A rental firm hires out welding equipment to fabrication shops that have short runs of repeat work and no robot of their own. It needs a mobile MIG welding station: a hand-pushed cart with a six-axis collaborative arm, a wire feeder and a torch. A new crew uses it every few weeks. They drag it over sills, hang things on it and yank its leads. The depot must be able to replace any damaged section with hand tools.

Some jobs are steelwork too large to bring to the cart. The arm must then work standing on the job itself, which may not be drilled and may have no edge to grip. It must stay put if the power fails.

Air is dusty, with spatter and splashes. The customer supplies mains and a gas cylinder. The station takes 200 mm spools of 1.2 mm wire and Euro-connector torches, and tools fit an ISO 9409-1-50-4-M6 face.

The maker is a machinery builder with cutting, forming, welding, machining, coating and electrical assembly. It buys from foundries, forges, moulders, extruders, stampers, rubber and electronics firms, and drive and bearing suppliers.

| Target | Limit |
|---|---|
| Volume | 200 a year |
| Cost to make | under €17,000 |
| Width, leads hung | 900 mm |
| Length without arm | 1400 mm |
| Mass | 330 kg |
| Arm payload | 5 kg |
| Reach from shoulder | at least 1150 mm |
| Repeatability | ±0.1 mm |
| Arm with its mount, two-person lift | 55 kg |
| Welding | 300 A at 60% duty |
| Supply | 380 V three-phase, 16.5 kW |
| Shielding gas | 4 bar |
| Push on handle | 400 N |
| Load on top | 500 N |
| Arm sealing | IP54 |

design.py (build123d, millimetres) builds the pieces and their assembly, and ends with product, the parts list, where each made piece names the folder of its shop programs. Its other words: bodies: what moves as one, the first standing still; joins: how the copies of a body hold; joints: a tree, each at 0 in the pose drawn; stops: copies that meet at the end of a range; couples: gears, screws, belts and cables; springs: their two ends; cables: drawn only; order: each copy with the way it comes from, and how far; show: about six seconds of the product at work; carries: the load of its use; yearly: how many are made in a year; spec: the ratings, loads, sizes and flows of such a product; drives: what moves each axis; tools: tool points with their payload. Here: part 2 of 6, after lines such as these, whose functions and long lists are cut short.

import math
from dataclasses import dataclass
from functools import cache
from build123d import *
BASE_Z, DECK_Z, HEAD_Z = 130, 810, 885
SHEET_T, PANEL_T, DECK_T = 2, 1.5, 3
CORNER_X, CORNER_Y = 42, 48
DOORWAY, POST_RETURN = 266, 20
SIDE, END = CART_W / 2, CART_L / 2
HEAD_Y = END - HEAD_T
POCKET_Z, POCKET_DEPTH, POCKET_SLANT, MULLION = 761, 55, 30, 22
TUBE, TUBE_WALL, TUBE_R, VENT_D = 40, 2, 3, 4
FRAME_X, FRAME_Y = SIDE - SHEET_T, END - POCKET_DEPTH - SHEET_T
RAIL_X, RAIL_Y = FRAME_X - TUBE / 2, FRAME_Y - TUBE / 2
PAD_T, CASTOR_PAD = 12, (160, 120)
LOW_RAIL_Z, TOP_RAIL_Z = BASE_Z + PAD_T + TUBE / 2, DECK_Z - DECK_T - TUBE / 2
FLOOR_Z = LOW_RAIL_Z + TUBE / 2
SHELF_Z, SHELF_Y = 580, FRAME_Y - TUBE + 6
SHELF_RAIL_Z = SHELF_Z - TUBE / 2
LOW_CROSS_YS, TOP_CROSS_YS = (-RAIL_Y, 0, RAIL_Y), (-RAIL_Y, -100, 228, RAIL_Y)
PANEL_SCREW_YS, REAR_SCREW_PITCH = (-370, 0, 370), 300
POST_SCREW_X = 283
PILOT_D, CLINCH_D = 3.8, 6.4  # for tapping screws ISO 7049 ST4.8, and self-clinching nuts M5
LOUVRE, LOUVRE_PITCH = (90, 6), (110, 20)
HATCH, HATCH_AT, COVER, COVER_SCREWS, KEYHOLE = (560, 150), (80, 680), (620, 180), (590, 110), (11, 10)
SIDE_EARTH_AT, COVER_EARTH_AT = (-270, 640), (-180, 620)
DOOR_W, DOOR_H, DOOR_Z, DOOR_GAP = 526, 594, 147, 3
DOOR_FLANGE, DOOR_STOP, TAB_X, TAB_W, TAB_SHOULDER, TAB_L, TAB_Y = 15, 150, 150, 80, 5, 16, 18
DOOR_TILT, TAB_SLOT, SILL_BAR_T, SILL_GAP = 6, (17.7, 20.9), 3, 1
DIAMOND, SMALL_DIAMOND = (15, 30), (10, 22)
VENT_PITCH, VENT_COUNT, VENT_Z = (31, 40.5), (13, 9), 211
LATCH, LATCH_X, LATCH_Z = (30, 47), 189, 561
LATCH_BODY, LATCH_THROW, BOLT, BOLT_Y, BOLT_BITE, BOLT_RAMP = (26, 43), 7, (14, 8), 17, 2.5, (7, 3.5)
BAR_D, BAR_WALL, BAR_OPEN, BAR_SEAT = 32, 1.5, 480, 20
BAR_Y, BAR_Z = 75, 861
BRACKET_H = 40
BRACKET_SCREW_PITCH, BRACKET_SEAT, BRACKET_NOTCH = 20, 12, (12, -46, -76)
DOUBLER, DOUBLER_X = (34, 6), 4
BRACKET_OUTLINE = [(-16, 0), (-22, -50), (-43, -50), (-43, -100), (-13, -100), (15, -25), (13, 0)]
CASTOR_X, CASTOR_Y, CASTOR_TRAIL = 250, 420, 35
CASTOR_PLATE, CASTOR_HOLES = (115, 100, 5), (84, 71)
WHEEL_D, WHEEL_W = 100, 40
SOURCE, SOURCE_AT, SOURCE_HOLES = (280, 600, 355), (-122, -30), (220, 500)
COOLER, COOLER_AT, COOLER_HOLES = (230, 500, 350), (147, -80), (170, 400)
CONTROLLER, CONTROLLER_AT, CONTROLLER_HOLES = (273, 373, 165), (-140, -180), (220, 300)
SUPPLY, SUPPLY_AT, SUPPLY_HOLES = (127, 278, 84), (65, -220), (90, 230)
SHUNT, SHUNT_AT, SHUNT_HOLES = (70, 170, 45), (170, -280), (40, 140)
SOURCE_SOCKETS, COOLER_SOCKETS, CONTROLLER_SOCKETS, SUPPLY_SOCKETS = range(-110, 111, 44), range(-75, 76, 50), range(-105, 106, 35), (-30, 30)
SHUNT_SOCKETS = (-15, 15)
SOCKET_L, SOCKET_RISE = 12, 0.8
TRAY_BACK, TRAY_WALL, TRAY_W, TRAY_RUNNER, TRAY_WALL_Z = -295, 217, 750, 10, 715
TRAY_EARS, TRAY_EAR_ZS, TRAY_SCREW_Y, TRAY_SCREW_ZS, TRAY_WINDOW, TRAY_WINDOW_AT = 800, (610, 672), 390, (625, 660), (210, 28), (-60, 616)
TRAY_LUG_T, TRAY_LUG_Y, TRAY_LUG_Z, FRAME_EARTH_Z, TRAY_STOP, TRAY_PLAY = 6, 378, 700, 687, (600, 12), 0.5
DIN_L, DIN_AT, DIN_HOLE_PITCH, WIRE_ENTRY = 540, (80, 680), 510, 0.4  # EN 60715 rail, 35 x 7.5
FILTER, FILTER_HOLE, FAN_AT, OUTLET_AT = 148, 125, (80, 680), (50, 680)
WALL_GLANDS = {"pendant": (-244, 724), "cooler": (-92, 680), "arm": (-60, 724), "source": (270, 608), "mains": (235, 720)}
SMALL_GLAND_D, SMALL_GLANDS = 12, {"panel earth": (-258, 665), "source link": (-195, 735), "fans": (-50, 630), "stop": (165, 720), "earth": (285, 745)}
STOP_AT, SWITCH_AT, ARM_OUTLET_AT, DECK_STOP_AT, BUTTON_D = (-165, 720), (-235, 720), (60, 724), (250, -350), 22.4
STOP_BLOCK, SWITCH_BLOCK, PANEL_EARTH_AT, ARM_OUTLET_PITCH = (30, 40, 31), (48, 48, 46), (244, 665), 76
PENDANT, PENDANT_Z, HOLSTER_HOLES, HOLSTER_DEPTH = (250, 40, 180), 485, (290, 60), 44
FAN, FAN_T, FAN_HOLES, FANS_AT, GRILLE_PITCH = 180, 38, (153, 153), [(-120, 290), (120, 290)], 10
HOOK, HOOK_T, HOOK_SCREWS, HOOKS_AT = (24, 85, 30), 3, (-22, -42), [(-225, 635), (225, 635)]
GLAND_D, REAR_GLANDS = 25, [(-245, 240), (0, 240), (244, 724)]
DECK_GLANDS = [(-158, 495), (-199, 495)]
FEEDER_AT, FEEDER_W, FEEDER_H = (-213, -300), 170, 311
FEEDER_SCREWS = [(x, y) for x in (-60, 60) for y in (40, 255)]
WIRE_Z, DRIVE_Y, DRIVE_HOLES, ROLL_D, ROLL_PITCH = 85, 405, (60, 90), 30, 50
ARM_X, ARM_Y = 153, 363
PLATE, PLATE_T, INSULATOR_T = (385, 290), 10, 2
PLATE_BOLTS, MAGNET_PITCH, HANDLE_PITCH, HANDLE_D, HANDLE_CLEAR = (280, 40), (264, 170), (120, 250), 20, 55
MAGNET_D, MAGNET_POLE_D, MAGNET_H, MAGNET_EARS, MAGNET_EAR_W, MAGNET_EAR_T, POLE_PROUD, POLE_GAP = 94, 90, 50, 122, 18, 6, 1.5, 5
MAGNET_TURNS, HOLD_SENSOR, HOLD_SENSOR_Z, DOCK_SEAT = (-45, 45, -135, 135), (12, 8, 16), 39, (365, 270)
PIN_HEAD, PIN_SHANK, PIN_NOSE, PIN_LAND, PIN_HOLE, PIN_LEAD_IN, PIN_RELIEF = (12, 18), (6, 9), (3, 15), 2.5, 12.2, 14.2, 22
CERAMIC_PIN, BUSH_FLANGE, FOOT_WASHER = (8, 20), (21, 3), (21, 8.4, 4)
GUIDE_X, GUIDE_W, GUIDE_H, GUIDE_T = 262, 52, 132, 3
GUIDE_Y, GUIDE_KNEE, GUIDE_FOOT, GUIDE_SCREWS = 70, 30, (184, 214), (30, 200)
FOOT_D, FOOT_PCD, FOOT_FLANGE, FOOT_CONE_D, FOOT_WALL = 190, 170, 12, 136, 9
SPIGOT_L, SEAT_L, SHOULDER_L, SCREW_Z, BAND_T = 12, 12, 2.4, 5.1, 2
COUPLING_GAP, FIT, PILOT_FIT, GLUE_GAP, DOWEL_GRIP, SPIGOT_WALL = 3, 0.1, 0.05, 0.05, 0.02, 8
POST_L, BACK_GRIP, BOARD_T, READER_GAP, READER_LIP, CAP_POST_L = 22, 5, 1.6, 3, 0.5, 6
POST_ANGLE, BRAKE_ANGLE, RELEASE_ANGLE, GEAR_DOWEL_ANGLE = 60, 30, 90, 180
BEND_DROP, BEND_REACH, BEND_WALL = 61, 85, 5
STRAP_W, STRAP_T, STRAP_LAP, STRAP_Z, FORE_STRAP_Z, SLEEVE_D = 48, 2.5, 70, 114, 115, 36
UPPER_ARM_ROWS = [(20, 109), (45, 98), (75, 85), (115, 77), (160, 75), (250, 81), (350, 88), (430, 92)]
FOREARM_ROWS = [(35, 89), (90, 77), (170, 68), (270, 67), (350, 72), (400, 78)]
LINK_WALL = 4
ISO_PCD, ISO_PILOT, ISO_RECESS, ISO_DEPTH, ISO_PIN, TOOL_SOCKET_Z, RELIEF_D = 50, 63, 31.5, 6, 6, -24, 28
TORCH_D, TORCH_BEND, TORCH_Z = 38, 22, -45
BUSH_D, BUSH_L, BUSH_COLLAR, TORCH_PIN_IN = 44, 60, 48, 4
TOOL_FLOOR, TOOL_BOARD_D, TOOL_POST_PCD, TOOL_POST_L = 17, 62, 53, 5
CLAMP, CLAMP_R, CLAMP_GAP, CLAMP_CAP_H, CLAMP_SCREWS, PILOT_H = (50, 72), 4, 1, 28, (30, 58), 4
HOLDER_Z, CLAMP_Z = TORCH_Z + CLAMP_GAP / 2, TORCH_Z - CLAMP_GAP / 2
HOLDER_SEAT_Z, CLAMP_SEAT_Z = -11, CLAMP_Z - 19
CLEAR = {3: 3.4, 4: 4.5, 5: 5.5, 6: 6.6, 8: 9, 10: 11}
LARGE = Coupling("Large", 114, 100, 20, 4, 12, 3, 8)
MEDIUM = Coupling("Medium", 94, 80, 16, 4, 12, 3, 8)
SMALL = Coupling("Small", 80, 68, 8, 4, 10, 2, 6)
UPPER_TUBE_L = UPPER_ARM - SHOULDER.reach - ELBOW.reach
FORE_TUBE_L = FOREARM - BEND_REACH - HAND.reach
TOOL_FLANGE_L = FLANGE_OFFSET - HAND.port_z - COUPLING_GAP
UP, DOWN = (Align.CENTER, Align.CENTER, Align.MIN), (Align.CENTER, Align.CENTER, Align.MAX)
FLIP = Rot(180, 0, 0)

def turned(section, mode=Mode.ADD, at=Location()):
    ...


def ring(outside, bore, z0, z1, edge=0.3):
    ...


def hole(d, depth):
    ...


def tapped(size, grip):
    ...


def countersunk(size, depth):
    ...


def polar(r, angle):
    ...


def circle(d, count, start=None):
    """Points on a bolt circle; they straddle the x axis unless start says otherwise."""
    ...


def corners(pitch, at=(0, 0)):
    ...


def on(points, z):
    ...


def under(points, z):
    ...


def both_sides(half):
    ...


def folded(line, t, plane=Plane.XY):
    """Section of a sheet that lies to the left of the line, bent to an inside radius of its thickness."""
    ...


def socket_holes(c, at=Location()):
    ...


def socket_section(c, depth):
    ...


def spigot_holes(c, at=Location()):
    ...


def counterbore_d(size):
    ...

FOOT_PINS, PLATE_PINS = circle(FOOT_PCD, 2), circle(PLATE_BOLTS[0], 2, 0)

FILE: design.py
def link_body(rows, length, root, tip, stock=0):
    """A waisted tube between two spigots, with stock on what is turned."""
    ends = ((root, 0, 1), (tip, length, -1))
    with BuildPart() as body:
        with BuildSketch(Plane.XZ):
            with BuildLine():
                Spline((root.outside / 2, SHOULDER_L), *((d / 2, z) for z, d in rows), (tip.outside / 2, length - SHOULDER_L))
                for c, z, way in ends:
                    steps = [(c.outside, SHOULDER_L), (c.seat, SHOULDER_L), (c.seat, 0), (c.plug, 0), (c.plug, 0.8 - SPIGOT_L), (c.plug - 1.6, -SPIGOT_L), (0, -SPIGOT_L)]
                    cast = [(c.outside, SHOULDER_L), (c.outside, -stock), (c.spigot + 2 * stock, -stock - 3), (c.spigot + 2 * stock, -SPIGOT_L - 3 * stock), (0, -SPIGOT_L - 3 * stock)]
                    Polyline(*((d / 2, z + way * step) for d, step in (cast if stock else steps)))
                Line((0, -SPIGOT_L - 3 * stock), (0, length + SPIGOT_L + 3 * stock))
            make_face()
        revolve(axis=Axis.Z)
    return body.part


def link_room(rows, length, root, tip, past=SPIGOT_L):
    near, far = root.spigot / 2 - SPIGOT_WALL, tip.spigot / 2 - SPIGOT_WALL
    inside = [(d / 2 - LINK_WALL, z) for z, d in rows]
    with BuildPart() as room:
        with BuildSketch(Plane.XZ):
            with BuildLine():
                Spline(*inside)
                Polyline(inside[0], (near, 4), (near, -past), (0, -past), (0, length + past), (far, length + past), (far, length - 4), inside[-1])
            make_face()
        revolve(axis=Axis.Z)
    return room.part


def link_tube(rows, length, root, tip, far_end):
    with BuildPart() as link:
        add(link_body(rows, length, root, tip))
        add(link_room(rows, length, root, tip), mode=Mode.SUBTRACT)
        spigot_holes(root)
        spigot_holes(tip, far_end)
    return link.part


UPPER_TUBE, UPPER_TIP = (UPPER_ARM_ROWS, UPPER_TUBE_L, LARGE, MEDIUM), Pos(0, 0, UPPER_TUBE_L) * FLIP
FORE_TUBE, FORE_TIP = (FOREARM_ROWS, FORE_TUBE_L, MEDIUM, SMALL), Pos(0, 0, FORE_TUBE_L) * Rot(0, 180, 0)
BEND_OUTLET = Pos(BEND_REACH, 0, -BEND_DROP) * Rot(0, 90, 0)


@cache
def make_upper_arm():
    return link_tube(*UPPER_TUBE, UPPER_TIP)


@cache
def make_forearm():
    return link_tube(*FORE_TUBE, FORE_TIP)


def bend_body(hollow=False):
    """The elbow between its two sockets: a circle that swings through a right angle on elliptic arcs as it narrows."""
    x, z, k = BEND_REACH - SEAT_L, -SEAT_L, math.sqrt(0.5)
    r0, r1 = (c.spigot / 2 - 2 if hollow else c.outside / 2 for c in (LARGE, MEDIUM))
    swell = 2.4 * (9 - BEND_WALL) * hollow
    faces = []
    for a, b in ((1, 1), (1, -1), (-1, 1), (-1, -1)):
        quarter = [(a, 0), (a, b), (0, b)]
        rows = [[(r0 * u, r0 * v, z) for u, v in quarter],
                [((r0 + k * swell) * u, ((r0 + r1) / 2 + swell) * v, (r1 + k * swell) * u - BEND_DROP) for u, v in quarter],
                [(x, r1 * v, r1 * u - BEND_DROP) for u, v in quarter]]
        faces.append(Face.make_bezier_surface(rows, [[p * q for p in (1, k, 1)] for q in (1, k, 1)]))
    edges = [edge for face in faces for edge in face.edges()]
    ends = [Face(Wire([e for e in edges if abs(tuple(e.center())[axis] - at) < 1e-6])) for axis, at in ((2, z), (0, x))]
    return Solid(Shell(faces + ends)).fix()


@cache
def make_elbow_bend():
    with BuildPart() as bend:
        add(bend_body())
        for c, at in ((LARGE, Location()), (MEDIUM, BEND_OUTLET)):
            with Locations(at):
                Cylinder(c.seat / 2, SEAT_L, align=DOWN)
        add(bend_body(hollow=True), mode=Mode.SUBTRACT)
        for c, at in ((LARGE, Location()), (MEDIUM, BEND_OUTLET)):
            turned(socket_section(c, SPIGOT_L + 1), Mode.SUBTRACT, at)
            socket_holes(c, at)
    return bend.part


def tool_flange_section():
    c, face = SMALL, -TOOL_FLANGE_L
    return [(0, face + ISO_DEPTH + 1), (RELIEF_D, face + ISO_DEPTH + 1), (RELIEF_D, face + ISO_DEPTH), (ISO_RECESS, face + ISO_DEPTH), (ISO_RECESS, face, 0.5), (ISO_PILOT, face, 0.5), (ISO_PILOT, face + ISO_DEPTH), (c.outside, face + ISO_DEPTH, 2),
            (c.outside, -SEAT_L), (c.seat, -SEAT_L), (c.seat, 0), (c.spigot, 0, 0.5), (c.spigot, face + TOOL_FLOOR), (RELIEF_D, face + TOOL_FLOOR),
            (RELIEF_D, face + TOOL_FLOOR - 1), (0, face + TOOL_FLOOR - 1)]


TOOL_SOCKET = Pos(SMALL.outside / 2, 0, TOOL_SOCKET_Z) * Rot(0, 90, 0)
TOOL_POSTS, TOOL_FLOOR_Z = circle(TOOL_POST_PCD, 3, POST_ANGLE), TOOL_FLOOR - TOOL_FLANGE_L
TOOL_BOARD_Z = TOOL_FLOOR_Z + TOOL_POST_L


@cache
def make_tool_flange():
    with BuildPart() as flange:
        turned(tool_flange_section())
        socket_holes(SMALL)
        with Locations(under(circle(ISO_PCD, 4), -TOOL_FLANGE_L)):
            tapped(6, 9)
        with Locations(under([(0, ISO_PCD / 2)], -TOOL_FLANGE_L)):
            hole(ISO_PIN - DOWEL_GRIP, 7)
        with Locations(TOOL_SOCKET):
            hole(8, 8)
        with Locations(on(TOOL_POSTS, TOOL_FLOOR_Z)):
            tapped(3, 5)
    return flange.part


@cache
def make_tool_board():
    """Ends the bus, and gives the tool socket 24 V and its inputs and outputs"""
    with BuildPart() as board:
        with BuildSketch():
            Circle(TOOL_BOARD_D / 2)
            with Locations(TOOL_POSTS):
                Circle(1.6, mode=Mode.SUBTRACT)
        extrude(amount=BOARD_T)
    return board.part


# ================================================================ torch and its mount
TORCH_PIN = Pos(0, 0, TORCH_Z + TORCH_D / 2 - TORCH_PIN_IN)


def clamp_half(z0, z1):
    with BuildPart() as half:
        with BuildSketch(Plane.XY.offset(z0)):
            RectangleRounded(*CLAMP, CLAMP_R)
        extrude(amount=z1 - z0)
        with Locations(Pos(0, 0, TORCH_Z) * Rot(0, 90, 0)):
            Cylinder(BUSH_D / 2, CLAMP[0], mode=Mode.SUBTRACT)
    return half.part


@cache
def make_torch_holder():
    with BuildPart() as holder:
        add(clamp_half(0, HOLDER_Z))
        turned([(0, 0), (ISO_RECESS - PILOT_FIT, 0), (ISO_RECESS - PILOT_FIT, PILOT_H, 0.5), (0, PILOT_H)])
        with Locations(on(circle(ISO_PCD, 4), HOLDER_SEAT_Z)):
            Cylinder(CLEAR[6] / 2, -HOLDER_SEAT_Z, align=UP, mode=Mode.SUBTRACT)
            hole(counterbore_d(6), 40)
        with Locations((0, ISO_PCD / 2, 0)):
            hole(ISO_PIN + 0.1, 8)
        with Locations(under(corners(CLAMP_SCREWS), HOLDER_Z)):
            tapped(5, 10)
        with Locations(TORCH_PIN * FLIP):
            hole(CERAMIC_PIN[0] + 0.02, CERAMIC_PIN[1])
    return holder.part


@cache
def make_torch_clamp():
    with BuildPart() as clamp:
        add(clamp_half(CLAMP_Z, CLAMP_Z - CLAMP_CAP_H))
        with Locations(on(corners(CLAMP_SCREWS), CLAMP_Z)):
            hole(CLEAR[5], CLAMP_CAP_H)
        with Locations(on(corners(CLAMP_SCREWS), CLAMP_SEAT_Z)):
            hole(counterbore_d(5), CLAMP_CAP_H)
    return clamp.part


def torch_bush_section():
    end, collar = BUSH_L / 2, CLAMP[0] / 2 + 0.1
    half = [(BUSH_D, collar), (BUSH_COLLAR, collar), (BUSH_COLLAR, end, 0.5), (TORCH_D, end, 0.5)]
    return [*half, *((p[0], -p[1], *p[2:]) for p in reversed(half))]


@cache
def make_torch_bush():
    """One of two insulating half shells; the holder's pin goes through it into the torch's index hole."""
    with BuildPart() as bush:
        turned(torch_bush_section())
        split(bisect_by=Plane.YZ.offset(CLAMP_GAP / 2), keep=Keep.TOP)
        with Locations(Pos(BUSH_D / 2, 0, 0) * Rot(0, 90, 0)):
            hole(CERAMIC_PIN[0] + 0.2, BUSH_D / 4)
    return bush.part


TORCH_BEND_AT = Pos(60, 0, -150) * Rot(0, -TORCH_BEND, 0) * Pos(-60, 0, 0)
NOZZLE_AT = TORCH_BEND_AT * Pos(0, 0, -35)


@cache
def make_torch_body():
    with BuildPart() as torch:
        turned([(0, -75), (28, -75), (TORCH_D + 4, -55), (TORCH_D + 4, -30), (TORCH_D, -30), (TORCH_D, 31), (TORCH_D - 0.5, 33), (TORCH_D - 1, 100), (0, 100)])
        with Locations(Pos(-TORCH_D / 2, 0, 0) * Rot(0, -90, 0)):
            hole(CERAMIC_PIN[0] + 0.02, TORCH_PIN_IN + 0.5)
    return torch.part


@cache
def make_torch_neck():
    with BuildPart() as neck:
        with BuildLine(Plane.XZ):
            Line((0, -75), (0, -150))
            RadiusArc((0, -150), (TORCH_BEND_AT.position.X, TORCH_BEND_AT.position.Z), -60)
        with BuildSketch(Plane.XY.offset(-75)):
            Circle(10)
        sweep()
        with Locations(TORCH_BEND_AT):
            Cylinder(10, 35, align=DOWN)
    return neck.part


@cache
def make_torch_nozzle():
    with BuildPart() as nozzle:
        turned([(0, 0), (25, 0, 1), (25, -50), (19, -72), (15, -72), (21, -50), (21, -30), (12, -30), (10, -45), (8, -45), (8, -66), (4, -72), (1.2, -72), (1.2, -84), (0, -84)])
    return nozzle.part


@cache
def make_strap(rows, z, w=STRAP_W):
    """Hook-and-loop strap round a link and the sleeve beside it, which lies toward +x; its end laps over."""
    r = strap_radius(rows, z)
    with BuildPart() as strap:
        with BuildSketch(Plane.XY.offset(z)):
            for grow, mode in ((STRAP_T, Mode.ADD), (0, Mode.SUBTRACT)):
                a, b, far = r + grow, SLEEVE_D / 2 + grow, r + SLEEVE_D / 2
                lean = math.degrees(math.acos((a - b) / far))
                (x0, y0), (x1, y1) = polar(a, lean), polar(b, lean)
                with BuildLine():
                    ThreePointArc((x0, y0), (-a, 0), (x0, -y0))
                    Line((x0, -y0), (far + x1, -y1))
                    ThreePointArc((far + x1, -y1), (far + b, 0), (far + x1, y1))
                    Line((far + x1, y1), (x0, y0))
                make_face(mode=mode)
        extrude(amount=w / 2, both=True)
        with Locations(Pos(0, 0, z) * Rot(0, 0, 170)):
            Cylinder(r + 2 * STRAP_T, w, STRAP_LAP, align=(Align.MIN, Align.MIN, Align.CENTER))
            Cylinder(r, w, mode=Mode.SUBTRACT)
    return strap.part


def strap_radius(rows, z):
    """The link's largest radius under a strap."""
    at = lambda s: next(d0 + (d1 - d0) * (s - z0) / (z1 - z0) for (z0, d0), (z1, d1) in zip(rows, rows[1:]) if z0 <= s <= z1)
    return round(max(at(z - STRAP_W / 2), at(z + STRAP_W / 2)) / 2 - 0.4, 1)


# ================================================================ cart: frame
def box_tube(length, side=TUBE, holes=(), d=VENT_D):
    """Square tube along y, with holes through its +x wall."""
    with BuildPart() as tube:
        with BuildSketch(Plane.XZ):
            RectangleRounded(side, side, TUBE_R)
            RectangleRounded(side - 2 * TUBE_WALL, side - 2 * TUBE_WALL, TUBE_R - TUBE_WALL, mode=Mode.SUBTRACT)
        extrude(amount=length / 2, both=True)
        for y in holes:
            with Locations(Pos(side / 2, y, 0) * Rot(0, 90, 0)):
                hole(d, TUBE_WALL)
    return tube.part


LONG_RAIL_L, SHELF_RAIL_L, CROSS_RAIL_L = 2 * FRAME_Y, 2 * (FRAME_Y - TUBE), 2 * (FRAME_X - TUBE)
UPRIGHT_L, FEEDER_BAR_L = TOP_RAIL_Z - LOW_RAIL_Z - TUBE, FEEDER_W - 2 * SHEET_T


@cache
def make_long_rail():
    return box_tube(LONG_RAIL_L, holes=PANEL_SCREW_YS, d=PILOT_D)


@cache
def make_rail_cap():
    with BuildPart() as cap:
        with BuildSketch():
            RectangleRounded(TUBE - TUBE_WALL, TUBE - TUBE_WALL, TUBE_R - TUBE_WALL / 2)
        extrude(amount=SHEET_T)
    return cap.part


@cache
def make_shelf_rail():
    return box_tube(SHELF_RAIL_L, holes=PANEL_SCREW_YS, d=PILOT_D)


@cache
def make_cross_rail():
    return box_tube(CROSS_RAIL_L, holes=[0])


@cache
def make_upright():
    return box_tube(UPRIGHT_L, holes=[0])


@cache
def make_castor_pad():
    with BuildPart() as pad:
        with BuildSketch():
            RectangleRounded(*CASTOR_PAD, 5)
            with Locations(corners(CASTOR_HOLES)):
                Circle(5, mode=Mode.SUBTRACT)
        extrude(amount=PAD_T)
    return pad.part


ARM_PAD_T, ARM_PAD_GRIP, ARM_PAD = 20, 10, (2 * (FRAME_X - TUBE - ARM_X), RAIL_Y - TOP_CROSS_YS[2] - TUBE)
ARM_PAD_Y = (RAIL_Y + TOP_CROSS_YS[2]) / 2
ON_PAD = lambda points: [Pos(x, y + ARM_Y - ARM_PAD_Y, ARM_PAD_T) for x, y in points]


@cache
def make_arm_pad():
    """Drilled, tapped and reamed after welding. The threads are blind, and the pins plug their holes."""
    with BuildPart() as pad:
        with BuildSketch():
            RectangleRounded(*ARM_PAD, 3)
        extrude(amount=ARM_PAD_T)
        with Locations(ON_PAD(corners(PLATE_BOLTS))):
            tapped(10, ARM_PAD_GRIP)
        with Locations(ON_PAD(PLATE_PINS)):
            hole(PIN_SHANK[0] - DOWEL_GRIP, ARM_PAD_T)
    return pad.part


def dock_holes():
    with Locations(corners(PLATE_BOLTS) + PLATE_PINS):
        Circle(PIN_HEAD[0] / 2 + 1.5, mode=Mode.SUBTRACT)


@cache
def make_dock_seat():
    """A cross between the magnets, seal-welded to the deck."""
    room = MAGNET_POLE_D / 2 + POLE_GAP
    with BuildPart() as seat:
        with BuildSketch():
            Rectangle(*DOCK_SEAT)
            with Locations(corners([pitch + 2 * room for pitch in MAGNET_PITCH])):
                RectangleRounded(4 * room, 4 * room, room, mode=Mode.SUBTRACT)
            dock_holes()
        extrude(amount=SHEET_T)
    return seat.part


FLOOR_TOP, SHELF_TOP = FLOOR_Z + SHEET_T, SHELF_Z + SHEET_T
TRAY_TOP = SHELF_TOP + TRAY_RUNNER
FLOOR_SCREWS = corners(SOURCE_HOLES, SOURCE_AT) + corners(COOLER_HOLES, COOLER_AT)
SHELF_SCREWS = corners(CONTROLLER_HOLES, CONTROLLER_AT) + corners(SUPPLY_HOLES, SUPPLY_AT) + corners(SHUNT_HOLES, SHUNT_AT)
DIN_SCREWS = [(DIN_AT[0] + s * DIN_HOLE_PITCH / 2, DIN_AT[1]) for s in (-1, 1)]
TRAY_SCREWS = [(s * TRAY_SCREW_Y, z) for s in (-1, 1) for z in TRAY_SCREW_ZS]
DRIVE_SCREWS = corners(DRIVE_HOLES, (15, DRIVE_Y))
GUIDE_HOLES = [(GUIDE_X + s * GUIDE_SCREWS[0] / 2, GUIDE_SCREWS[1]) for s in (-1, 1)]
DECK_SCREWS = [(FEEDER_AT[0] + x, FEEDER_AT[1] + y) for x, y in FEEDER_SCREWS] + GUIDE_HOLES


def on_wall(side, at):
    """A place on the outside of the shelf's front (-1) or rear (1) wall."""
    return Pos(at[0], side * (SHELF_Y + SHEET_T), at[1]) * Rot(-90 * side, 0, 0)


FILTERS = [on_wall(-1, FAN_AT), on_wall(1, OUTLET_AT)]


@cache
def make_floor():
    with BuildPart() as floor:
        with BuildSketch():
            Rectangle(2 * FRAME_X - 12, 2 * FRAME_Y - 12)
            with Locations(corners((2 * RAIL_X, 2 * RAIL_Y))):
                Rectangle(TUBE + 12, TUBE + 12, mode=Mode.SUBTRACT)
            with Locations(FLOOR_SCREWS):
                Circle(CLEAR[6] / 2, mode=Mode.SUBTRACT)
        extrude(amount=SHEET_T)
    return floor.part


@cache
def make_shelf():
    """A trough whose two walls rise to the top cross rails."""
    t, y, top = SHEET_T, SHELF_Y, TOP_RAIL_Z - TUBE / 2 - SHELF_Z
    with BuildPart() as shelf:
        extrude(folded([(y, top), (y, t), (-y, t), (-y, top)], t, Plane.YZ), amount=FRAME_X - TUBE - 0.5, both=True)
        Box(2 * FRAME_X - 12, SHELF_RAIL_L - 1, t, align=UP)
        with Locations([Pos(0, 0, -SHELF_Z) * at for at in FILTERS]):
            Box(FILTER_HOLE, FILTER_HOLE, t, align=DOWN, mode=Mode.SUBTRACT)
        for glands, d in ((WALL_GLANDS, GLAND_D), (SMALL_GLANDS, SMALL_GLAND_D)):
            with Locations([Pos(0, 0, -SHELF_Z) * on_wall(1, at) for at in glands.values()]):
                hole(d + 0.5, t)
    return shelf.part


def facing_right(points, x):
    """Places (y, z) that look along +x."""
    return [Plane.YZ.offset(x).location * Pos(y, z) for y, z in points]


@cache
def make_control_tray():
    """Stands on three turned-down edges, which keep the screws' heads off the shelf."""
    t, y, (low, high) = SHEET_T, TRAY_W / 2, TRAY_EAR_ZS
    relief = 2 * t + 0.5
    with BuildPart() as tray:
        extrude(folded([(TRAY_WALL - t, TRAY_WALL_Z), (TRAY_WALL - t, TRAY_TOP), (TRAY_BACK, TRAY_TOP), (TRAY_BACK, SHELF_TOP)], t, Plane.XZ), amount=y - relief, both=True)
        extrude(folded([(y, SHELF_TOP), (y, TRAY_TOP), (-y, TRAY_TOP), (-y, SHELF_TOP)], t, Plane.YZ.offset(TRAY_BACK + relief)), amount=TRAY_WALL - TRAY_BACK - relief - 2 * TRAY_RUNNER, dir=(1, 0, 0))
        with BuildSketch(Plane.YZ.offset(TRAY_WALL - t)):
            with Locations((0, (low + high) / 2)):
                Rectangle(TRAY_EARS, high - low)
        extrude(amount=t)
        with BuildSketch(Plane.YZ.offset(TRAY_WALL - t)):
            with Locations(TRAY_WINDOW_AT):
                RectangleRounded(*TRAY_WINDOW, 6)
        extrude(amount=t, mode=Mode.SUBTRACT)
        for places, d in ((on(SHELF_SCREWS, TRAY_TOP), CLEAR[5]), (facing_right(DIN_SCREWS, TRAY_WALL), PILOT_D), (facing_right(TRAY_SCREWS, TRAY_WALL), CLEAR[6])):
            with Locations(places):
                hole(d, t)
    return tray.part


LUG_HOLES = facing_right([(TRAY_SCREW_Y, z) for z in (*TRAY_SCREW_ZS, FRAME_EARTH_Z)], TRAY_LUG_T / 2)


@cache
def make_tray_lug():
    """Stands in the corner of the shelf and its wall; tapped for the tray and for the frame's earth."""
    with BuildPart() as lug:
        with BuildSketch(Plane.YZ) as outline:
            with Locations((TRAY_LUG_Y, SHELF_TOP)):
                Rectangle(SHELF_Y - TRAY_LUG_Y, TRAY_LUG_Z - SHELF_TOP, align=Align.MIN)
            chamfer(outline.vertices().sort_by_distance((SHELF_Y, SHELF_TOP))[0], 2 * SHEET_T)
        extrude(amount=TRAY_LUG_T / 2, both=True)
        with Locations(LUG_HOLES):
            hole(5, TRAY_LUG_T)
    return lug.part


@cache
def make_tray_stop():
    """An angle on the shelf, whose lip holds the tray's far edge down."""
    (length, lip), high = TRAY_STOP, TRAY_RUNNER + TRAY_PLAY
    with BuildPart() as stop:
        extrude(folded([(0, 0), (0, high), (lip, high)], SHEET_T, Plane.XZ), amount=length / 2, both=True)
    return stop.part


# ================================================================ cart: skin
def post(height, holes, d):
    """Right-hand corner post at the door end."""
    line = [(DOORWAY, POST_RETURN - END), (DOORWAY, -END), (SIDE - CORNER_X, -END), (SIDE, CORNER_Y - END), (SIDE, -HEAD_Y)]
    with BuildPart() as part:
        extrude(folded(line, SHEET_T), amount=height, dir=(0, 0, 1))
        with Locations([Pos(POST_SCREW_X, -END, z) * Rot(90, 0, 0) for z in holes]):
            hole(d, SHEET_T)
    return part.part


REAR_POST_H = DECK_Z - DECK_T - BASE_Z
REAR_SCREW_ZS = [REAR_POST_H / 2 + k * REAR_SCREW_PITCH for k in (-1, 0, 1)]
BRACKET_SCREW_ZS = [BAR_Z + s * BRACKET_SCREW_PITCH / 2 for s in (-1, 1)]


@cache
def make_right_post():
    return post(HEAD_Z - SHEET_T - BASE_Z, [z - BASE_Z for z in BRACKET_SCREW_ZS], 7.5)


@cache
def make_left_post():
    with BuildPart() as part:
        add(mirror(make_right_post(), Plane.YZ, mode=Mode.PRIVATE))
    return part.part


@cache
def make_rear_post():
    return post(REAR_POST_H, REAR_SCREW_ZS, PILOT_D)


def pocket_line(x, y):
    """The right half of the pockets' wall, from the mullion to (x, y) at the post."""
    back = POCKET_DEPTH - END
    return [(MULLION, -END), (MULLION + POCKET_SLANT, back), (DOORWAY - POCKET_SLANT, back), (x, y)]


@cache
def make_fascia():
    half = pocket_line(DOORWAY - 1.8, 4 - END)
    with BuildPart() as fascia:
        extrude(folded([*((-x, y) for x, y in reversed(half)), *half], SHEET_T), amount=HEAD_Z - SHEET_T - POCKET_Z, dir=(0, 0, 1))
    return fascia.part


@cache
def make_head_cap():
    t = SHEET_T
    with BuildPart() as cap:
        with BuildSketch(Plane.XY.offset(-t)):
            Polygon(*both_sides([*pocket_line(DOORWAY, -END), (SIDE - CORNER_X, -END), (SIDE, CORNER_Y - END), (SIDE, -HEAD_Y - 2 * t)]), align=None)
        extrude(amount=t)
        extrude(folded([(-HEAD_Y, DECK_Z - DECK_T - HEAD_Z), (-HEAD_Y, 0), (-HEAD_Y - 10, 0)], t, Plane.YZ), amount=FRAME_X - 0.5, both=True)
    return cap.part


LINTEL_Z, SILL_Z = DOOR_Z + DOOR_H + DOOR_GAP, DOOR_Z - DOOR_GAP


@cache
def make_lintel():
    high = POCKET_Z - LINTEL_Z
    with BuildPart() as lintel:
        extrude(folded([(END - FRAME_Y, high), (0, high), (0, 0)], SHEET_T, Plane.YZ), amount=DOORWAY, both=True)
    return lintel.part


@cache
def make_door_keeper():
    """A lip that the door shuts on, and a slot for each latch"""
    with BuildPart() as keeper:
        with Locations((0, DOOR_FLANGE / 2, 0)):
            Box(2 * LATCH_X + 40, DOOR_FLANGE - 2 * SHEET_T, SHEET_T, align=UP)
        extrude(folded([(8, 0), (DOOR_FLANGE, 0), (DOOR_FLANGE, -12)], SHEET_T, Plane.YZ), amount=DOOR_STOP, both=True)
        with Locations([(s * LATCH_X, BOLT_Y, 0) for s in (-1, 1)]):
            Box(40, 2 * (BOLT_Y - 2 * SHEET_T), SHEET_T, align=UP)
        with Locations([(s * LATCH_X, BOLT_Y + BOLT[1] / 2, 0) for s in (-1, 1)]):
            Box(BOLT[0] + 2, BOLT[1] + 0.8, SHEET_T, align=UP, mode=Mode.SUBTRACT)
    return keeper.part


@cache
def make_rear_sill():
    """Shuts the cabinet's underside between frame and skin; its two wings reach into the posts."""
    t, deep, g = SHEET_T, END - FRAME_Y, SHEET_T + SILL_GAP
    wing = [(DOORWAY + g, POST_RETURN + t), (DOORWAY + g, t + g), (SIDE - CORNER_X, t + g), (SIDE - g, CORNER_Y + t), (SIDE - g, deep - g), (FRAME_X - TUBE, deep - g), (FRAME_X - TUBE, deep)]
    with BuildPart() as sill:
        extrude(folded([(deep, 0), (0, 0), (0, BASE_Z - SILL_Z)], t, Plane.YZ), amount=DOORWAY, both=True)
        with BuildSketch(Plane.XY.offset(-t)):
            Polygon(*both_sides(wing), align=None)
        extrude(amount=t, dir=(0, 0, 1))
    return sill.part


@cache
def make_sill():
    with BuildPart() as sill:
        add(make_rear_sill())
        with Locations([(s * TAB_X, sum(TAB_SLOT) / 2, 0) for s in (-1, 1)]):
            Box(TAB_W + 1, TAB_SLOT[1] - TAB_SLOT[0], SHEET_T, align=DOWN, mode=Mode.SUBTRACT)
    return sill.part


SILL_BAR_Y = round(TAB_Y + PANEL_T / math.cos(math.radians(DOOR_TILT)) + (TAB_L - DOOR_GAP) * math.sin(math.radians(DOOR_TILT)), 1)

@cache
def make_sill_bar():
    """Stands under the sill behind the door's tabs, which bear on it when the door tips out."""
    with BuildPart() as bar:
        with BuildSketch():
            Rectangle(2 * TAB_X + TAB_W + 20, SILL_Z - SHEET_T - BASE_Z, align=(Align.CENTER, Align.MIN))
        extrude(amount=SILL_BAR_T)
    return bar.part


@cache
def make_deck():
    with BuildPart() as deck:
        with BuildSketch():
            Polygon(*both_sides([(SIDE, -HEAD_Y), (SIDE, END - CORNER_Y), (SIDE - CORNER_X, END)]), align=None)
            with Locations((ARM_X, ARM_Y)):
                dock_holes()
            with Locations(DECK_STOP_AT):
                Circle(BUTTON_D / 2, mode=Mode.SUBTRACT)
            with Locations(DECK_GLANDS):
                Circle(GLAND_D / 2 + 0.25, mode=Mode.SUBTRACT)
            with Locations(DECK_SCREWS):
                Circle(CLINCH_D / 2, mode=Mode.SUBTRACT)
        extrude(amount=DECK_T)
    return deck.part


def diamonds(size, count, middle):
    diamond = Wire.make_polygon([(size[0] / 2, 0), (0, size[1] / 2), (-size[0] / 2, 0), (0, -size[1] / 2)])
    return [Pos(0, middle) * at * diamond for at in GridLocations(*VENT_PITCH, *count).local_locations]


@cache
def make_door():
    t, w, h = PANEL_T, DOOR_W / 2, DOOR_H
    middle = VENT_Z - DOOR_Z - DIAMOND[1] / 2 + (VENT_COUNT[1] - 1) * VENT_PITCH[1] / 2
    with BuildPart() as door:
        with BuildSketch(Plane.XZ):
            with Locations((0, h / 2)):
                Rectangle(2 * w - 4 * t, h - 4 * t)
            with Locations([(s * LATCH_X, LATCH_Z) for s in (-1, 1)]):
                Rectangle(LATCH_BODY[0] + 0.4, LATCH_BODY[1] + 0.4, mode=Mode.SUBTRACT)
        extrude(amount=-t)
        for line in ([(-w, DOOR_FLANGE), (-w, 0), (6 - w, 0)], [(w - 6, 0), (w, 0), (w, DOOR_FLANGE)]):
            extrude(folded(line, t, Plane.XY.offset(2 * t + 0.5)), amount=h - 4 * t - 1, dir=(0, 0, 1))
        for line in ([(DOOR_FLANGE, h), (0, h), (0, h - 6)], [(0, 6), (0, 0), (DOOR_FLANGE, 0)]):
            extrude(folded(line, t, Plane.YZ), amount=w - 2 * t - 0.5, both=True)
        # two tabs stand in the sill on their shoulders
        for x in (-TAB_X, TAB_X):
            extrude(folded([(10, 0), (TAB_Y, 0), (TAB_Y, -TAB_L)], t, Plane.YZ.offset(x)), amount=TAB_W / 2 + TAB_SHOULDER, both=True)
            with Locations([(x + s * (TAB_W + TAB_SHOULDER) / 2, TAB_Y, -DOOR_GAP) for s in (-1, 1)]):
                Box(TAB_SHOULDER, 4 * t, TAB_L, align=DOWN, mode=Mode.SUBTRACT)
        vents = diamonds(DIAMOND, VENT_COUNT, middle) + diamonds(SMALL_DIAMOND, (VENT_COUNT[0] + 1, VENT_COUNT[1] - 1), middle)
        extrude([Plane.XZ * Face(vent) for vent in vents], amount=t, dir=(0, 1, 0), mode=Mode.SUBTRACT, clean=False)
    return door.part


def louvres(count, at):
    with Locations(at):
        with GridLocations(*LOUVRE_PITCH, *count):
            SlotOverall(*LOUVRE, mode=Mode.SUBTRACT)


def fan_grille(at):
    for k in range(-8, 9):
        reach = math.sqrt((FAN / 2 - 4) ** 2 - (k * GRILLE_PITCH) ** 2)
        with Locations([(at[0] + s * (reach / 2 + 1), at[1] + k * GRILLE_PITCH) for s in (-1, 1)]):
            SlotOverall(round(reach) - 2, GRILLE_PITCH - 3, mode=Mode.SUBTRACT)


def hung_cover(size, screws, earth=None):
    """A flat cover that lifts off its slackened screws."""
    with BuildPart() as cover:
        with BuildSketch():
            RectangleRounded(*size, 10)
            with Locations(screws):
                with Locations((0, -KEYHOLE[1] / 2)):
                    SlotCenterToCenter(KEYHOLE[1], CLEAR[5], rotation=90, mode=Mode.SUBTRACT)
                with Locations((0, -KEYHOLE[1])):
                    Circle(KEYHOLE[0] / 2, mode=Mode.SUBTRACT)
            if earth:
                with Locations(earth):
                    Circle(CLEAR[5] / 2, mode=Mode.SUBTRACT)
        extrude(amount=PANEL_T)
    return cover.part


@cache
def make_service_cover():
    """Over the breakers and terminals on the right, and the controller's sockets on the left."""
    return hung_cover(COVER, corners(COVER_SCREWS), (COVER_EARTH_AT[0] - HATCH_AT[0], COVER_EARTH_AT[1] - HATCH_AT[1]))


PANEL_SCREWS = [(y, z) for z in (LOW_RAIL_Z, SHELF_RAIL_Z, TOP_RAIL_Z) for y in PANEL_SCREW_YS]
REAR_SCREWS = [(s * POST_SCREW_X, BASE_Z + z) for z in REAR_SCREW_ZS for s in (-1, 1)]
HOLSTER_SCREWS = corners(HOLSTER_HOLES, (0, PENDANT_Z - 40))
FAN_SCREWS = [point for at in FANS_AT for point in corners(FAN_HOLES, at)]
HOOK_HOLES = [(x, z + down) for x, z in HOOKS_AT for down in HOOK_SCREWS]
ARM_OUTLET_SCREWS = [(ARM_OUTLET_AT[0] + s * ARM_OUTLET_PITCH / 2, ARM_OUTLET_AT[1]) for s in (-1, 1)]


@cache
def make_side_panel():
    top = DECK_Z - DECK_T - 1
    with BuildPart() as panel:
        with BuildSketch():
            with Locations((0, (BASE_Z + top) / 2)):
                RectangleRounded(2 * HEAD_Y - 4, top - BASE_Z, 3)
            louvres((5, 8), (0, 340))
            with Locations(HATCH_AT):
                RectangleRounded(*HATCH, 8, mode=Mode.SUBTRACT)
                with Locations(corners(COVER_SCREWS)):
                    Circle(CLINCH_D / 2, mode=Mode.SUBTRACT)
            with Locations(PANEL_SCREWS):
                Circle(3, mode=Mode.SUBTRACT)
            with Locations(SIDE_EARTH_AT):
                Circle(CLEAR[5] / 2, mode=Mode.SUBTRACT)
        extrude(amount=PANEL_T)
    return panel.part


@cache
def make_rear_panel():
    with BuildPart() as panel:
        with BuildSketch():
            with Locations((0, BASE_Z + REAR_POST_H / 2)):
                RectangleRounded(2 * POST_SCREW_X + 24, REAR_POST_H, 3)
            for at in FANS_AT:
                fan_grille(at)
            for points, d in ((REAR_SCREWS + FAN_SCREWS, 6), (HOLSTER_SCREWS + HOOK_HOLES + ARM_OUTLET_SCREWS, PILOT_D), ([PANEL_EARTH_AT], CLEAR[5]),
                              ([STOP_AT, SWITCH_AT], BUTTON_D), ([*REAR_GLANDS, ARM_OUTLET_AT], GLAND_D + 0.5)):
                with Locations(points):
                    Circle(d / 2, mode=Mode.SUBTRACT)
        extrude(amount=SHEET_T)
    return panel.part


@cache
def make_pendant_holster():
    """A hat section with a floor that holds the pendant to the rear panel."""
    t, w, deep, ear = SHEET_T, PENDANT[0] / 2 + 4, HOLSTER_DEPTH, HOLSTER_HOLES[0] / 2 + 10
    with BuildPart() as holster:
        extrude(folded([(-ear, 0), (-w + t, 0), (-w + t, deep - t), (w - t, deep - t), (w - t, 0), (ear, 0)], t, Plane.XY.offset(5)), amount=90, dir=(0, 0, 1))
        extrude(folded([(8, -t), (deep, -t), (deep, 12)], t, Plane.YZ), amount=w - 30, both=True)
        with Locations([Pos(x, 0, z + 50) * Rot(90, 0, 0) for x, z in corners(HOLSTER_HOLES)]):
            hole(6, t)
    return holster.part


@cache
def make_lead_hook():
    """Carries the coils of the pendant's lead, or of the work lead."""
    w, deep, lip = HOOK
    with BuildPart() as hook:
        extrude(folded([(deep, lip), (deep, 0), (0, 0), (0, HOOK_SCREWS[1] - 10)], HOOK_T, Plane.YZ), amount=w / 2, both=True)
        with Locations([Pos(0, 0, z) * Rot(90, 0, 0) for z in HOOK_SCREWS]):
            hole(6, HOOK_T)
    return hook.part


@cache
def make_push_bar():
    with BuildPart() as bar:
        turned(ring(BAR_D, BAR_D - 2 * BAR_WALL, -BAR_OPEN / 2 - BAR_SEAT, BAR_OPEN / 2 + BAR_SEAT, 0))
    return bar.part


BRACKET_SET_SCREW = Pos(BAR_OPEN / 2 + BAR_SEAT / 2 - POST_SCREW_X, BAR_D / 2 + 8 - BAR_Y, 0) * Rot(-90, 0, 0)
BRACKET_SEATS = [Pos(0, -BRACKET_SEAT, z - BAR_Z) * Rot(90, 0, 0) for z in BRACKET_SCREW_ZS]
BAR_SOCKET, BAR_PLAY = Pos(BAR_OPEN / 2 - POST_SCREW_X, -BAR_Y, 0) * Rot(0, -90, 0), 0.2


def bracket_outline():
    with BuildSketch() as outline:
        Polygon(*BRACKET_OUTLINE, align=None)
        fillet(outline.vertices().sort_by_distance(BRACKET_OUTLINE[1])[0], 8.5)
    return outline.sketch


@cache
def make_bar_bracket():
    with BuildPart() as bracket:
        extrude(bracket_outline(), amount=BRACKET_H / 2, both=True)
        with Locations(BAR_SOCKET):
            hole(BAR_D + BAR_PLAY, BAR_SEAT + BAR_PLAY)
        with Locations(BRACKET_SEATS):
            Cylinder(counterbore_d(6) / 2, 100, align=UP, mode=Mode.SUBTRACT)
            hole(CLEAR[6], BRACKET_SEAT)
        with BuildSketch(Plane.YZ):
            with Locations([(sum(BRACKET_NOTCH[1:]) / 2, seat.position.Z) for seat in BRACKET_SEATS]):
                SlotCenterToCenter(BRACKET_NOTCH[1] - BRACKET_NOTCH[2], BRACKET_NOTCH[0])
        extrude(amount=20, mode=Mode.SUBTRACT)
        with Locations(BRACKET_SET_SCREW * Pos(0, 0, 1)):
            hole(6, 10)
    return bracket.part


DOUBLER_HOLES = [Pos(0, SHEET_T, z - BAR_Z) * Rot(90, 0, 0) for z in BRACKET_SCREW_ZS]


@cache
def make_bar_doubler():
    """Tapped plate that leads a bracket's load into the folds of its post"""
    with BuildPart() as doubler:
        with BuildSketch(Plane.XZ.offset(-SHEET_T)):
            with Locations((DOUBLER_X, 0)):
                RectangleRounded(DOUBLER[0], BRACKET_H, 3)
        extrude(amount=-DOUBLER[1])
        with Locations(DOUBLER_HOLES):
            hole(6, DOUBLER[1])
    return doubler.part


# ================================================================ cart: bought parts
@cache
def make_latch_body():
    w, h = LATCH_BODY
    with BuildPart() as latch:
        with BuildSketch(Plane.XZ):
            RectangleRounded(*LATCH, 1.5)
        extrude(amount=2)
        with BuildSketch(Plane.XZ):
            Rectangle(w, h)
        extrude(amount=-12)
        with Locations([(s * w / 2, PANEL_T + 0.05, 0) for s in (-1, 1)]):
            Box(1.4, 2, 14, align=(Align.CENTER, Align.MIN, Align.CENTER))
        with Locations((0, 0, -1)):
            Box(19, 8, 25, mode=Mode.SUBTRACT)
        with Locations((0, 1, 1.5 - LATCH_THROW / 2)):
            Box(21.4, 12, 28 + LATCH_THROW, align=(Align.CENTER, Align.MIN, Align.CENTER), mode=Mode.SUBTRACT)
    return latch.part


@cache
def make_latch_bolt():
    with BuildPart() as bolt:
        with Locations((0, 1.1, 1.5)):
            Box(21.2, BOLT_Y + BOLT[1] - 1.1, 28, align=(Align.CENTER, Align.MIN, Align.CENTER))
        with Locations((0, 1.1, 3)):
            Box(17, 11, 15, align=(Align.CENTER, Align.MIN, Align.CENTER), mode=Mode.SUBTRACT)
        tip, back = LINTEL_Z - DOOR_Z - LATCH_Z + BOLT_BITE, BOLT_Y + BOLT[1]
        with BuildSketch(Plane.YZ):
            Polygon((BOLT_Y, 10), (back, 10), (back, tip - BOLT_RAMP[1]), (back - BOLT_RAMP[0], tip), (BOLT_Y, tip), align=None)
        extrude(amount=BOLT[0] / 2, both=True)
    return bolt.part


@cache
def make_castor_plate():
    with BuildPart() as plate:
        with BuildSketch():
            RectangleRounded(*CASTOR_PLATE[:2], 8)
            with Locations(corners(CASTOR_HOLES)):
                Circle(CLEAR[10] / 2, mode=Mode.SUBTRACT)
        extrude(amount=-CASTOR_PLATE[2])
        turned([(0, -4), (76, -4), (72, -11), (20, -11), (20, -15), (40, -15), (40, -18), (0, -18)])
    return plate.part


@cache
def make_castor_fork():
    """Swivel fork with its axle and brake pedal; the wheel trails toward +x."""
    axle, half = WHEEL_D / 2 - BASE_Z, WHEEL_W / 2 + 5
    with BuildPart() as fork:
        turned([(20.2, -11.05), (72, -11.05), (72, -21, 3), (44, -21), (44, -14.95), (20.2, -14.95)])
        for y in (-half, half + 3):
            with BuildSketch(Plane.XZ.offset(-y)) as cheek:
                Polygon((-27, -18), (27, -18), (35, -29), (78, -30), (78, -42), (CASTOR_TRAIL + 16, axle - 12), (CASTOR_TRAIL - 14, axle - 12), align=None)
                fillet(cheek.vertices().group_by(Axis.Y)[0], 10)
            extrude(amount=3, dir=(0, -1, 0))
        with Locations(Pos(CASTOR_TRAIL, 0, axle) * Rot(90, 0, 0)):
            Cylinder(5, 2 * half + 18)
        for side in (1, -1):
            with BuildSketch(Plane.XZ.offset(side * (half + 3))):
                with Locations((CASTOR_TRAIL, axle)):
                    RegularPolygon(8, 6, major_radius=False)
            extrude(amount=side * 6)
        extrude(folded([(66, -33), (94, -33), (106, -49), (120, -53)], 2.5, Plane.XZ), amount=half, both=True)
        with Locations(Pos(70, 0, -36) * Rot(90, 0, 0)):
            Cylinder(3.5, 2 * half + 10)
        with Locations([Pos(113, y, -48) * Rot(0, 16, 0) for y in (-10, 0, 10)]):
            Box(10, 3, 2.5)
    return fork.part


@cache
def make_castor_wheel():
    w, hub = WHEEL_W / 2, WHEEL_W / 2 + 4.8
    half = [(10.1, hub), (30, hub, 1), (30, w - 1), (44, w - 1), (46, 6), (62, 6), (64, w), (WHEEL_D - 22, w)]
    with BuildPart() as wheel:
        turned([*half, *((p[0], -p[1], *p[2:]) for p in reversed(half))])
    return wheel.part


@cache
def make_castor_tyre():
    with BuildPart() as tyre:
        with BuildSketch(Plane.XZ) as tread:
            with Locations((WHEEL_D / 2 - 5.5, 0)):
                Rectangle(11, WHEEL_W)
            fillet(tread.vertices().group_by(Axis.X)[-1], 9)
        revolve(axis=Axis.Z)
    return tyre.part


def unit_case(size, holes, screw, grille):
    """Steel case of a bought unit, tapped from below, with a grille at each end."""
    with BuildPart() as case:
        Box(*size, align=UP)
        fillet(case.edges().filter_by(Axis.Y).group_by(Axis.Z)[-1], min(size) / 20)
        with Locations(under(corners(holes), 0)):
            hole(screw, 12)
        for side in (-1, 1):
            with Locations((0, side * size[1] / 2, 0.35 * size[2])):
                with Locations([(0, 0, (k - (grille - 1) / 2) * size[2] / (2 * grille)) for k in range(grille)]):
                    Box(0.7 * size[0], 6, size[2] / (4 * grille), mode=Mode.SUBTRACT)
    return case.part


def sockets(size, xs, d):
    with Locations([Pos(x, size[1] / 2, SOCKET_RISE * size[2]) * Rot(-90, 0, 0) for x in xs]):
        Cylinder(d / 2, SOCKET_L, align=UP)


@cache
def make_source():
    with BuildPart() as source:
        add(unit_case(SOURCE, SOURCE_HOLES, 6, 9))
        sockets(SOURCE, SOURCE_SOCKETS, 32)
        with Locations([Pos(x, -SOURCE[1] / 2, 0.8 * SOURCE[2]) * Rot(90, 0, 0) for x in (-70, 70)]):
            Cylinder(17, 16, align=UP)
        with Locations((0, -SOURCE[1] / 2, 0.8 * SOURCE[2])):
            Box(70, 4, 40, mode=Mode.SUBTRACT)
    return source.part


@cache
def make_cooler():
    with BuildPart() as cooler:
        add(unit_case(COOLER, COOLER_HOLES, 6, 9))
        sockets(COOLER, COOLER_SOCKETS, 22)
        with Locations(Pos(0, -COOLER[1] / 2, 0.82 * COOLER[2]) * Rot(90, 0, 0)):
            Cylinder(28, 18, align=UP)
    return cooler.part


@cache
def make_controller():
    with BuildPart() as controller:
        add(unit_case(CONTROLLER, CONTROLLER_HOLES, 5, 5))
        sockets(CONTROLLER, CONTROLLER_SOCKETS, 20)
    return controller.part


@cache
def make_power_supply():
    with BuildPart() as supply:
        add(unit_case(SUPPLY, SUPPLY_HOLES, 5, 4))
        sockets(SUPPLY, SUPPLY_SOCKETS, 18)
    return supply.part


@cache
def make_brake_shunt():
    with BuildPart() as shunt:
        add(unit_case(SHUNT, SHUNT_HOLES, 5, 3))
        sockets(SHUNT, SHUNT_SOCKETS, 12)
    return shunt.part


def guard(size, z, count):
    with Locations([(0, (k - (count - 1) / 2) * size / count, z) for k in range(count)]):
        Box(size, 0.6 * size / count, 4, mode=Mode.SUBTRACT)


@cache
def make_exhaust_fan():
    """Stands on the panel's inside, with a finger guard on its intake."""
    with BuildPart() as fan:
        with BuildSketch():
            RectangleRounded(FAN, FAN, 8)
        extrude(amount=FAN_T)
        guard(0.75 * FAN, FAN_T, 12)
        turned(ring(FAN - 6, FAN / 3, -1, FAN_T - 6, 0), Mode.SUBTRACT)
        with Locations(on(corners(FAN_HOLES), FAN_T)):
            hole(PILOT_D, FAN_T)
    return fan.part


@cache
def make_filter(depth):
    """Louvred filter that snaps into a square hole, with or without a fan behind it."""
    with BuildPart() as unit:
        with BuildSketch():
            RectangleRounded(FILTER, FILTER, 5)
        extrude(amount=6)
        Box(FILTER_HOLE - 0.4, FILTER_HOLE - 0.4, depth, align=DOWN)
        with Locations([(s * (FILTER_HOLE / 2 - 0.2), 0, -SHEET_T - 0.05) for s in (-1, 1)]):
            Box(1.4, 20, 2, align=DOWN)
        for z in (6, -depth):
            guard(FILTER_HOLE - 15, z, 9)
    return unit.part


@cache
def make_arm_outlet():
    """Bulkhead base and side-entry hood of the arm's lead."""
    with BuildPart() as outlet:
        with BuildSketch():
            RectangleRounded(ARM_OUTLET_PITCH + 14, 42, 4)
        extrude(amount=3)
        with BuildSketch():
            RectangleRounded(58, 36, 5)
        extrude(amount=66)
        with Locations(Pos(0, 18, 48) * Rot(-90, 0, 0)):
            Cylinder(11, 18, align=UP)
        with Locations([(s * ARM_OUTLET_PITCH / 2, 0, 3) for s in (-1, 1)]):
            hole(CLEAR[5], 3)
    return outlet.part


@cache
def make_din_rail():
    with BuildPart() as rail:
        with BuildSketch(Plane.YZ):
            Polygon(*both_sides([(13.5, 0), (13.5, 6.5), (17.5, 6.5), (17.5, 7.5), (12.5, 7.5), (12.5, 1)]), align=None)
        extrude(amount=DIN_L / 2, both=True)
        with Locations([(s * DIN_HOLE_PITCH / 2, 0, 1) for s in (-1, 1)]):
            hole(CLEAR[5], 1)
    return rail.part


def terminal_places(width, ways):
    return [(k + 0.5) * width / ways - width / 2 for k in range(ways)]


@cache
def make_din_device(width, depth, height, ways):
    """A module whose foot clips over the rail's lips. Wires go in at its two ends, and their screws are turned from the front."""
    with BuildPart() as device:
        with BuildSketch(Plane.YZ):
            Polygon(*both_sides([(17.55, 7.5), (17.55, 6.45), (16.9, 6.45), (18, 4), (depth / 2, 4), (depth / 2, 0.7 * height), (22, 0.7 * height), (22, height)]), align=None)
        extrude(amount=width / 2, both=True)
        with Locations([at for x in terminal_places(width, ways) for s in (-1, 1)
                        for at in (Pos(x, s * (depth / 2 - 7), 0.7 * height), Pos(x, s * depth / 2, WIRE_ENTRY * height) * Rot(-90 * s, 0, 0))]):
            hole(4, 3)
    return device.part


@cache
def make_earth_lug():
    with BuildPart() as lug:
        with BuildSketch():
            SlotCenterPoint((7, 0), (14, 0), 10)
            Circle(2.65, mode=Mode.SUBTRACT)
        extrude(amount=1)
        with Locations((14, 0, 0)):
            Cylinder(3, 9.4, align=UP)
    return lug.part


@cache
def make_gland(d, bore, flats, length):
    with BuildPart() as gland:
        turned([(bore, -11), (d, -11, 1), (d, 0), (flats - 2, 0), (flats - 2, length - 6), (bore + 4.5, length), (bore, length)])
        for z, h in ((0, 5), (9, length - 17)):
            with BuildSketch(Plane.XY.offset(z)):
                RegularPolygon(flats / 2, 6, major_radius=False)
                Circle(flats / 2 - 2, mode=Mode.SUBTRACT)
            extrude(amount=h)
    return gland.part


@cache
def make_nut(d, flats, h):
    with BuildPart() as nut:
        with BuildSketch():
            RegularPolygon(flats / 2, 6, major_radius=False)
            Circle(d / 2, mode=Mode.SUBTRACT)
        extrude(amount=h)
    return nut.part


@cache
def make_stop_button():
    with BuildPart() as button:
        turned([(0, -45), (21, -45), (21, -12), (22, -12), (22, 0), (30, 0), (30, 10), (18, 10), (18, 18), (40, 18), (40, 27, 5), (0, 29)])
    return button.part


@cache
def make_main_switch():
    with BuildPart() as switch:
        turned([(0, -60), (21, -60), (21, -12), (22, -12), (22, 0), (50, 0), (50, 14, 2), (0, 14)])
        Box(64, 64, 5, align=UP)
        Box(10, 48, 30, align=UP)
    return switch.part


@cache
def make_contact_block(size):
    """Clips onto the stem of a button or switch, behind its nut."""
    with BuildPart() as block:
        with Locations((0, 0, -14)):
            Box(*size, align=DOWN)
            hole(21.1, size[2])
    return block.part


@cache
def make_pendant():
    w, t, h = PENDANT
    with BuildPart() as pendant:
        Box(w, t, h, align=UP)
        fillet(pendant.edges().filter_by(Axis.Y), 14)
        with Locations((-15, t / 2, h / 2)):
            Box(w - 70, 3, h - 40, mode=Mode.SUBTRACT)
        with Locations(Pos(w / 2 - 26, t / 2, h - 30) * Rot(-90, 0, 0)):
            Cylinder(15, 16, align=UP)
    return pendant.part


@cache
def make_work_clamp():
    with BuildPart() as clamp:
        with BuildSketch():
            Polygon(*both_sides([(4, 0), (16, 10), (14, 60), (46, 190), (30, 194), (3, 84)]), align=None)
        extrude(amount=30)
        with Locations((0, 60, 0)):
            Cylinder(7, 33, align=UP)
    return clamp.part


@cache
def make_mains_plug():
    with BuildPart() as plug:
        turned([(0, 0), (50, 0), (50, 40), (58, 40), (58, 120, 8), (30, 140), (30, 160), (0, 160)])
    return plug.part


# ================================================================ magnetic base
# With the long lead plugged in, the arm has power only while all four hold sensors see full flux, and the controller keeps the base axis to 100 N m and a quarter of its speed.
MAGNETS = [Pos(x, y, PLATE_T) * Rot(0, 0, turn) for (x, y), turn in zip(corners(MAGNET_PITCH), MAGNET_TURNS)]
MAGNET_SCREWS = [at * Pos(s * MAGNET_EARS / 2, 0) for at in MAGNETS for s in (-1, 1)]


@cache
def make_base_plate():
    with BuildPart() as plate:
        with BuildSketch():
            RectangleRounded(*PLATE, 10)
            for points, d in ((corners(MAGNET_PITCH), MAGNET_POLE_D + 2 * POLE_GAP), (corners(PLATE_BOLTS), CLEAR[10]), (circle(FOOT_PCD, 4), 8)):
                with Locations(points):
                    Circle(d / 2, mode=Mode.SUBTRACT)
        extrude(amount=PLATE_T)
        with Locations(under(corners(HANDLE_PITCH), 0)):
            countersunk(8, PLATE_T)
        for places, d in ((MAGNET_SCREWS, 6), (on(FOOT_PINS, PLATE_T), CERAMIC_PIN[0] + 0.02), (on(PLATE_PINS, PLATE_T), PIN_HOLE)):
            with Locations(places):
                hole(d, PLATE_T)
        for places, d in ((under(PLATE_PINS, 0), PIN_LEAD_IN), (on(PLATE_PINS, PLATE_T), PIN_RELIEF)):
            with Locations(places):
                Cone(0, d / 2, d / 2, align=DOWN, mode=Mode.SUBTRACT)
    return plate.part


@cache
def make_locating_pin(flattened):
    """The flattened one bears only across the line between the two."""
    (d, high), (shank, long), (nose, angle) = PIN_HEAD, PIN_SHANK, PIN_NOSE
    with BuildPart() as pin_:
        turned([(0, -long), (shank, -long, 0.6), (shank, 0), (d, 0), (d, high - nose), (d - 2 * nose * math.tan(math.radians(angle)), high), (0, high)])
        if flattened:
            with BuildSketch():
                Polygon(*both_sides([(PIN_LAND / 2, -d / 2 - 0.1), (0.4 * d, 0), (PIN_LAND / 2, d / 2 + 0.1)]), align=None)
            extrude(amount=high, both=True, mode=Mode.INTERSECT)
    return pin_.part
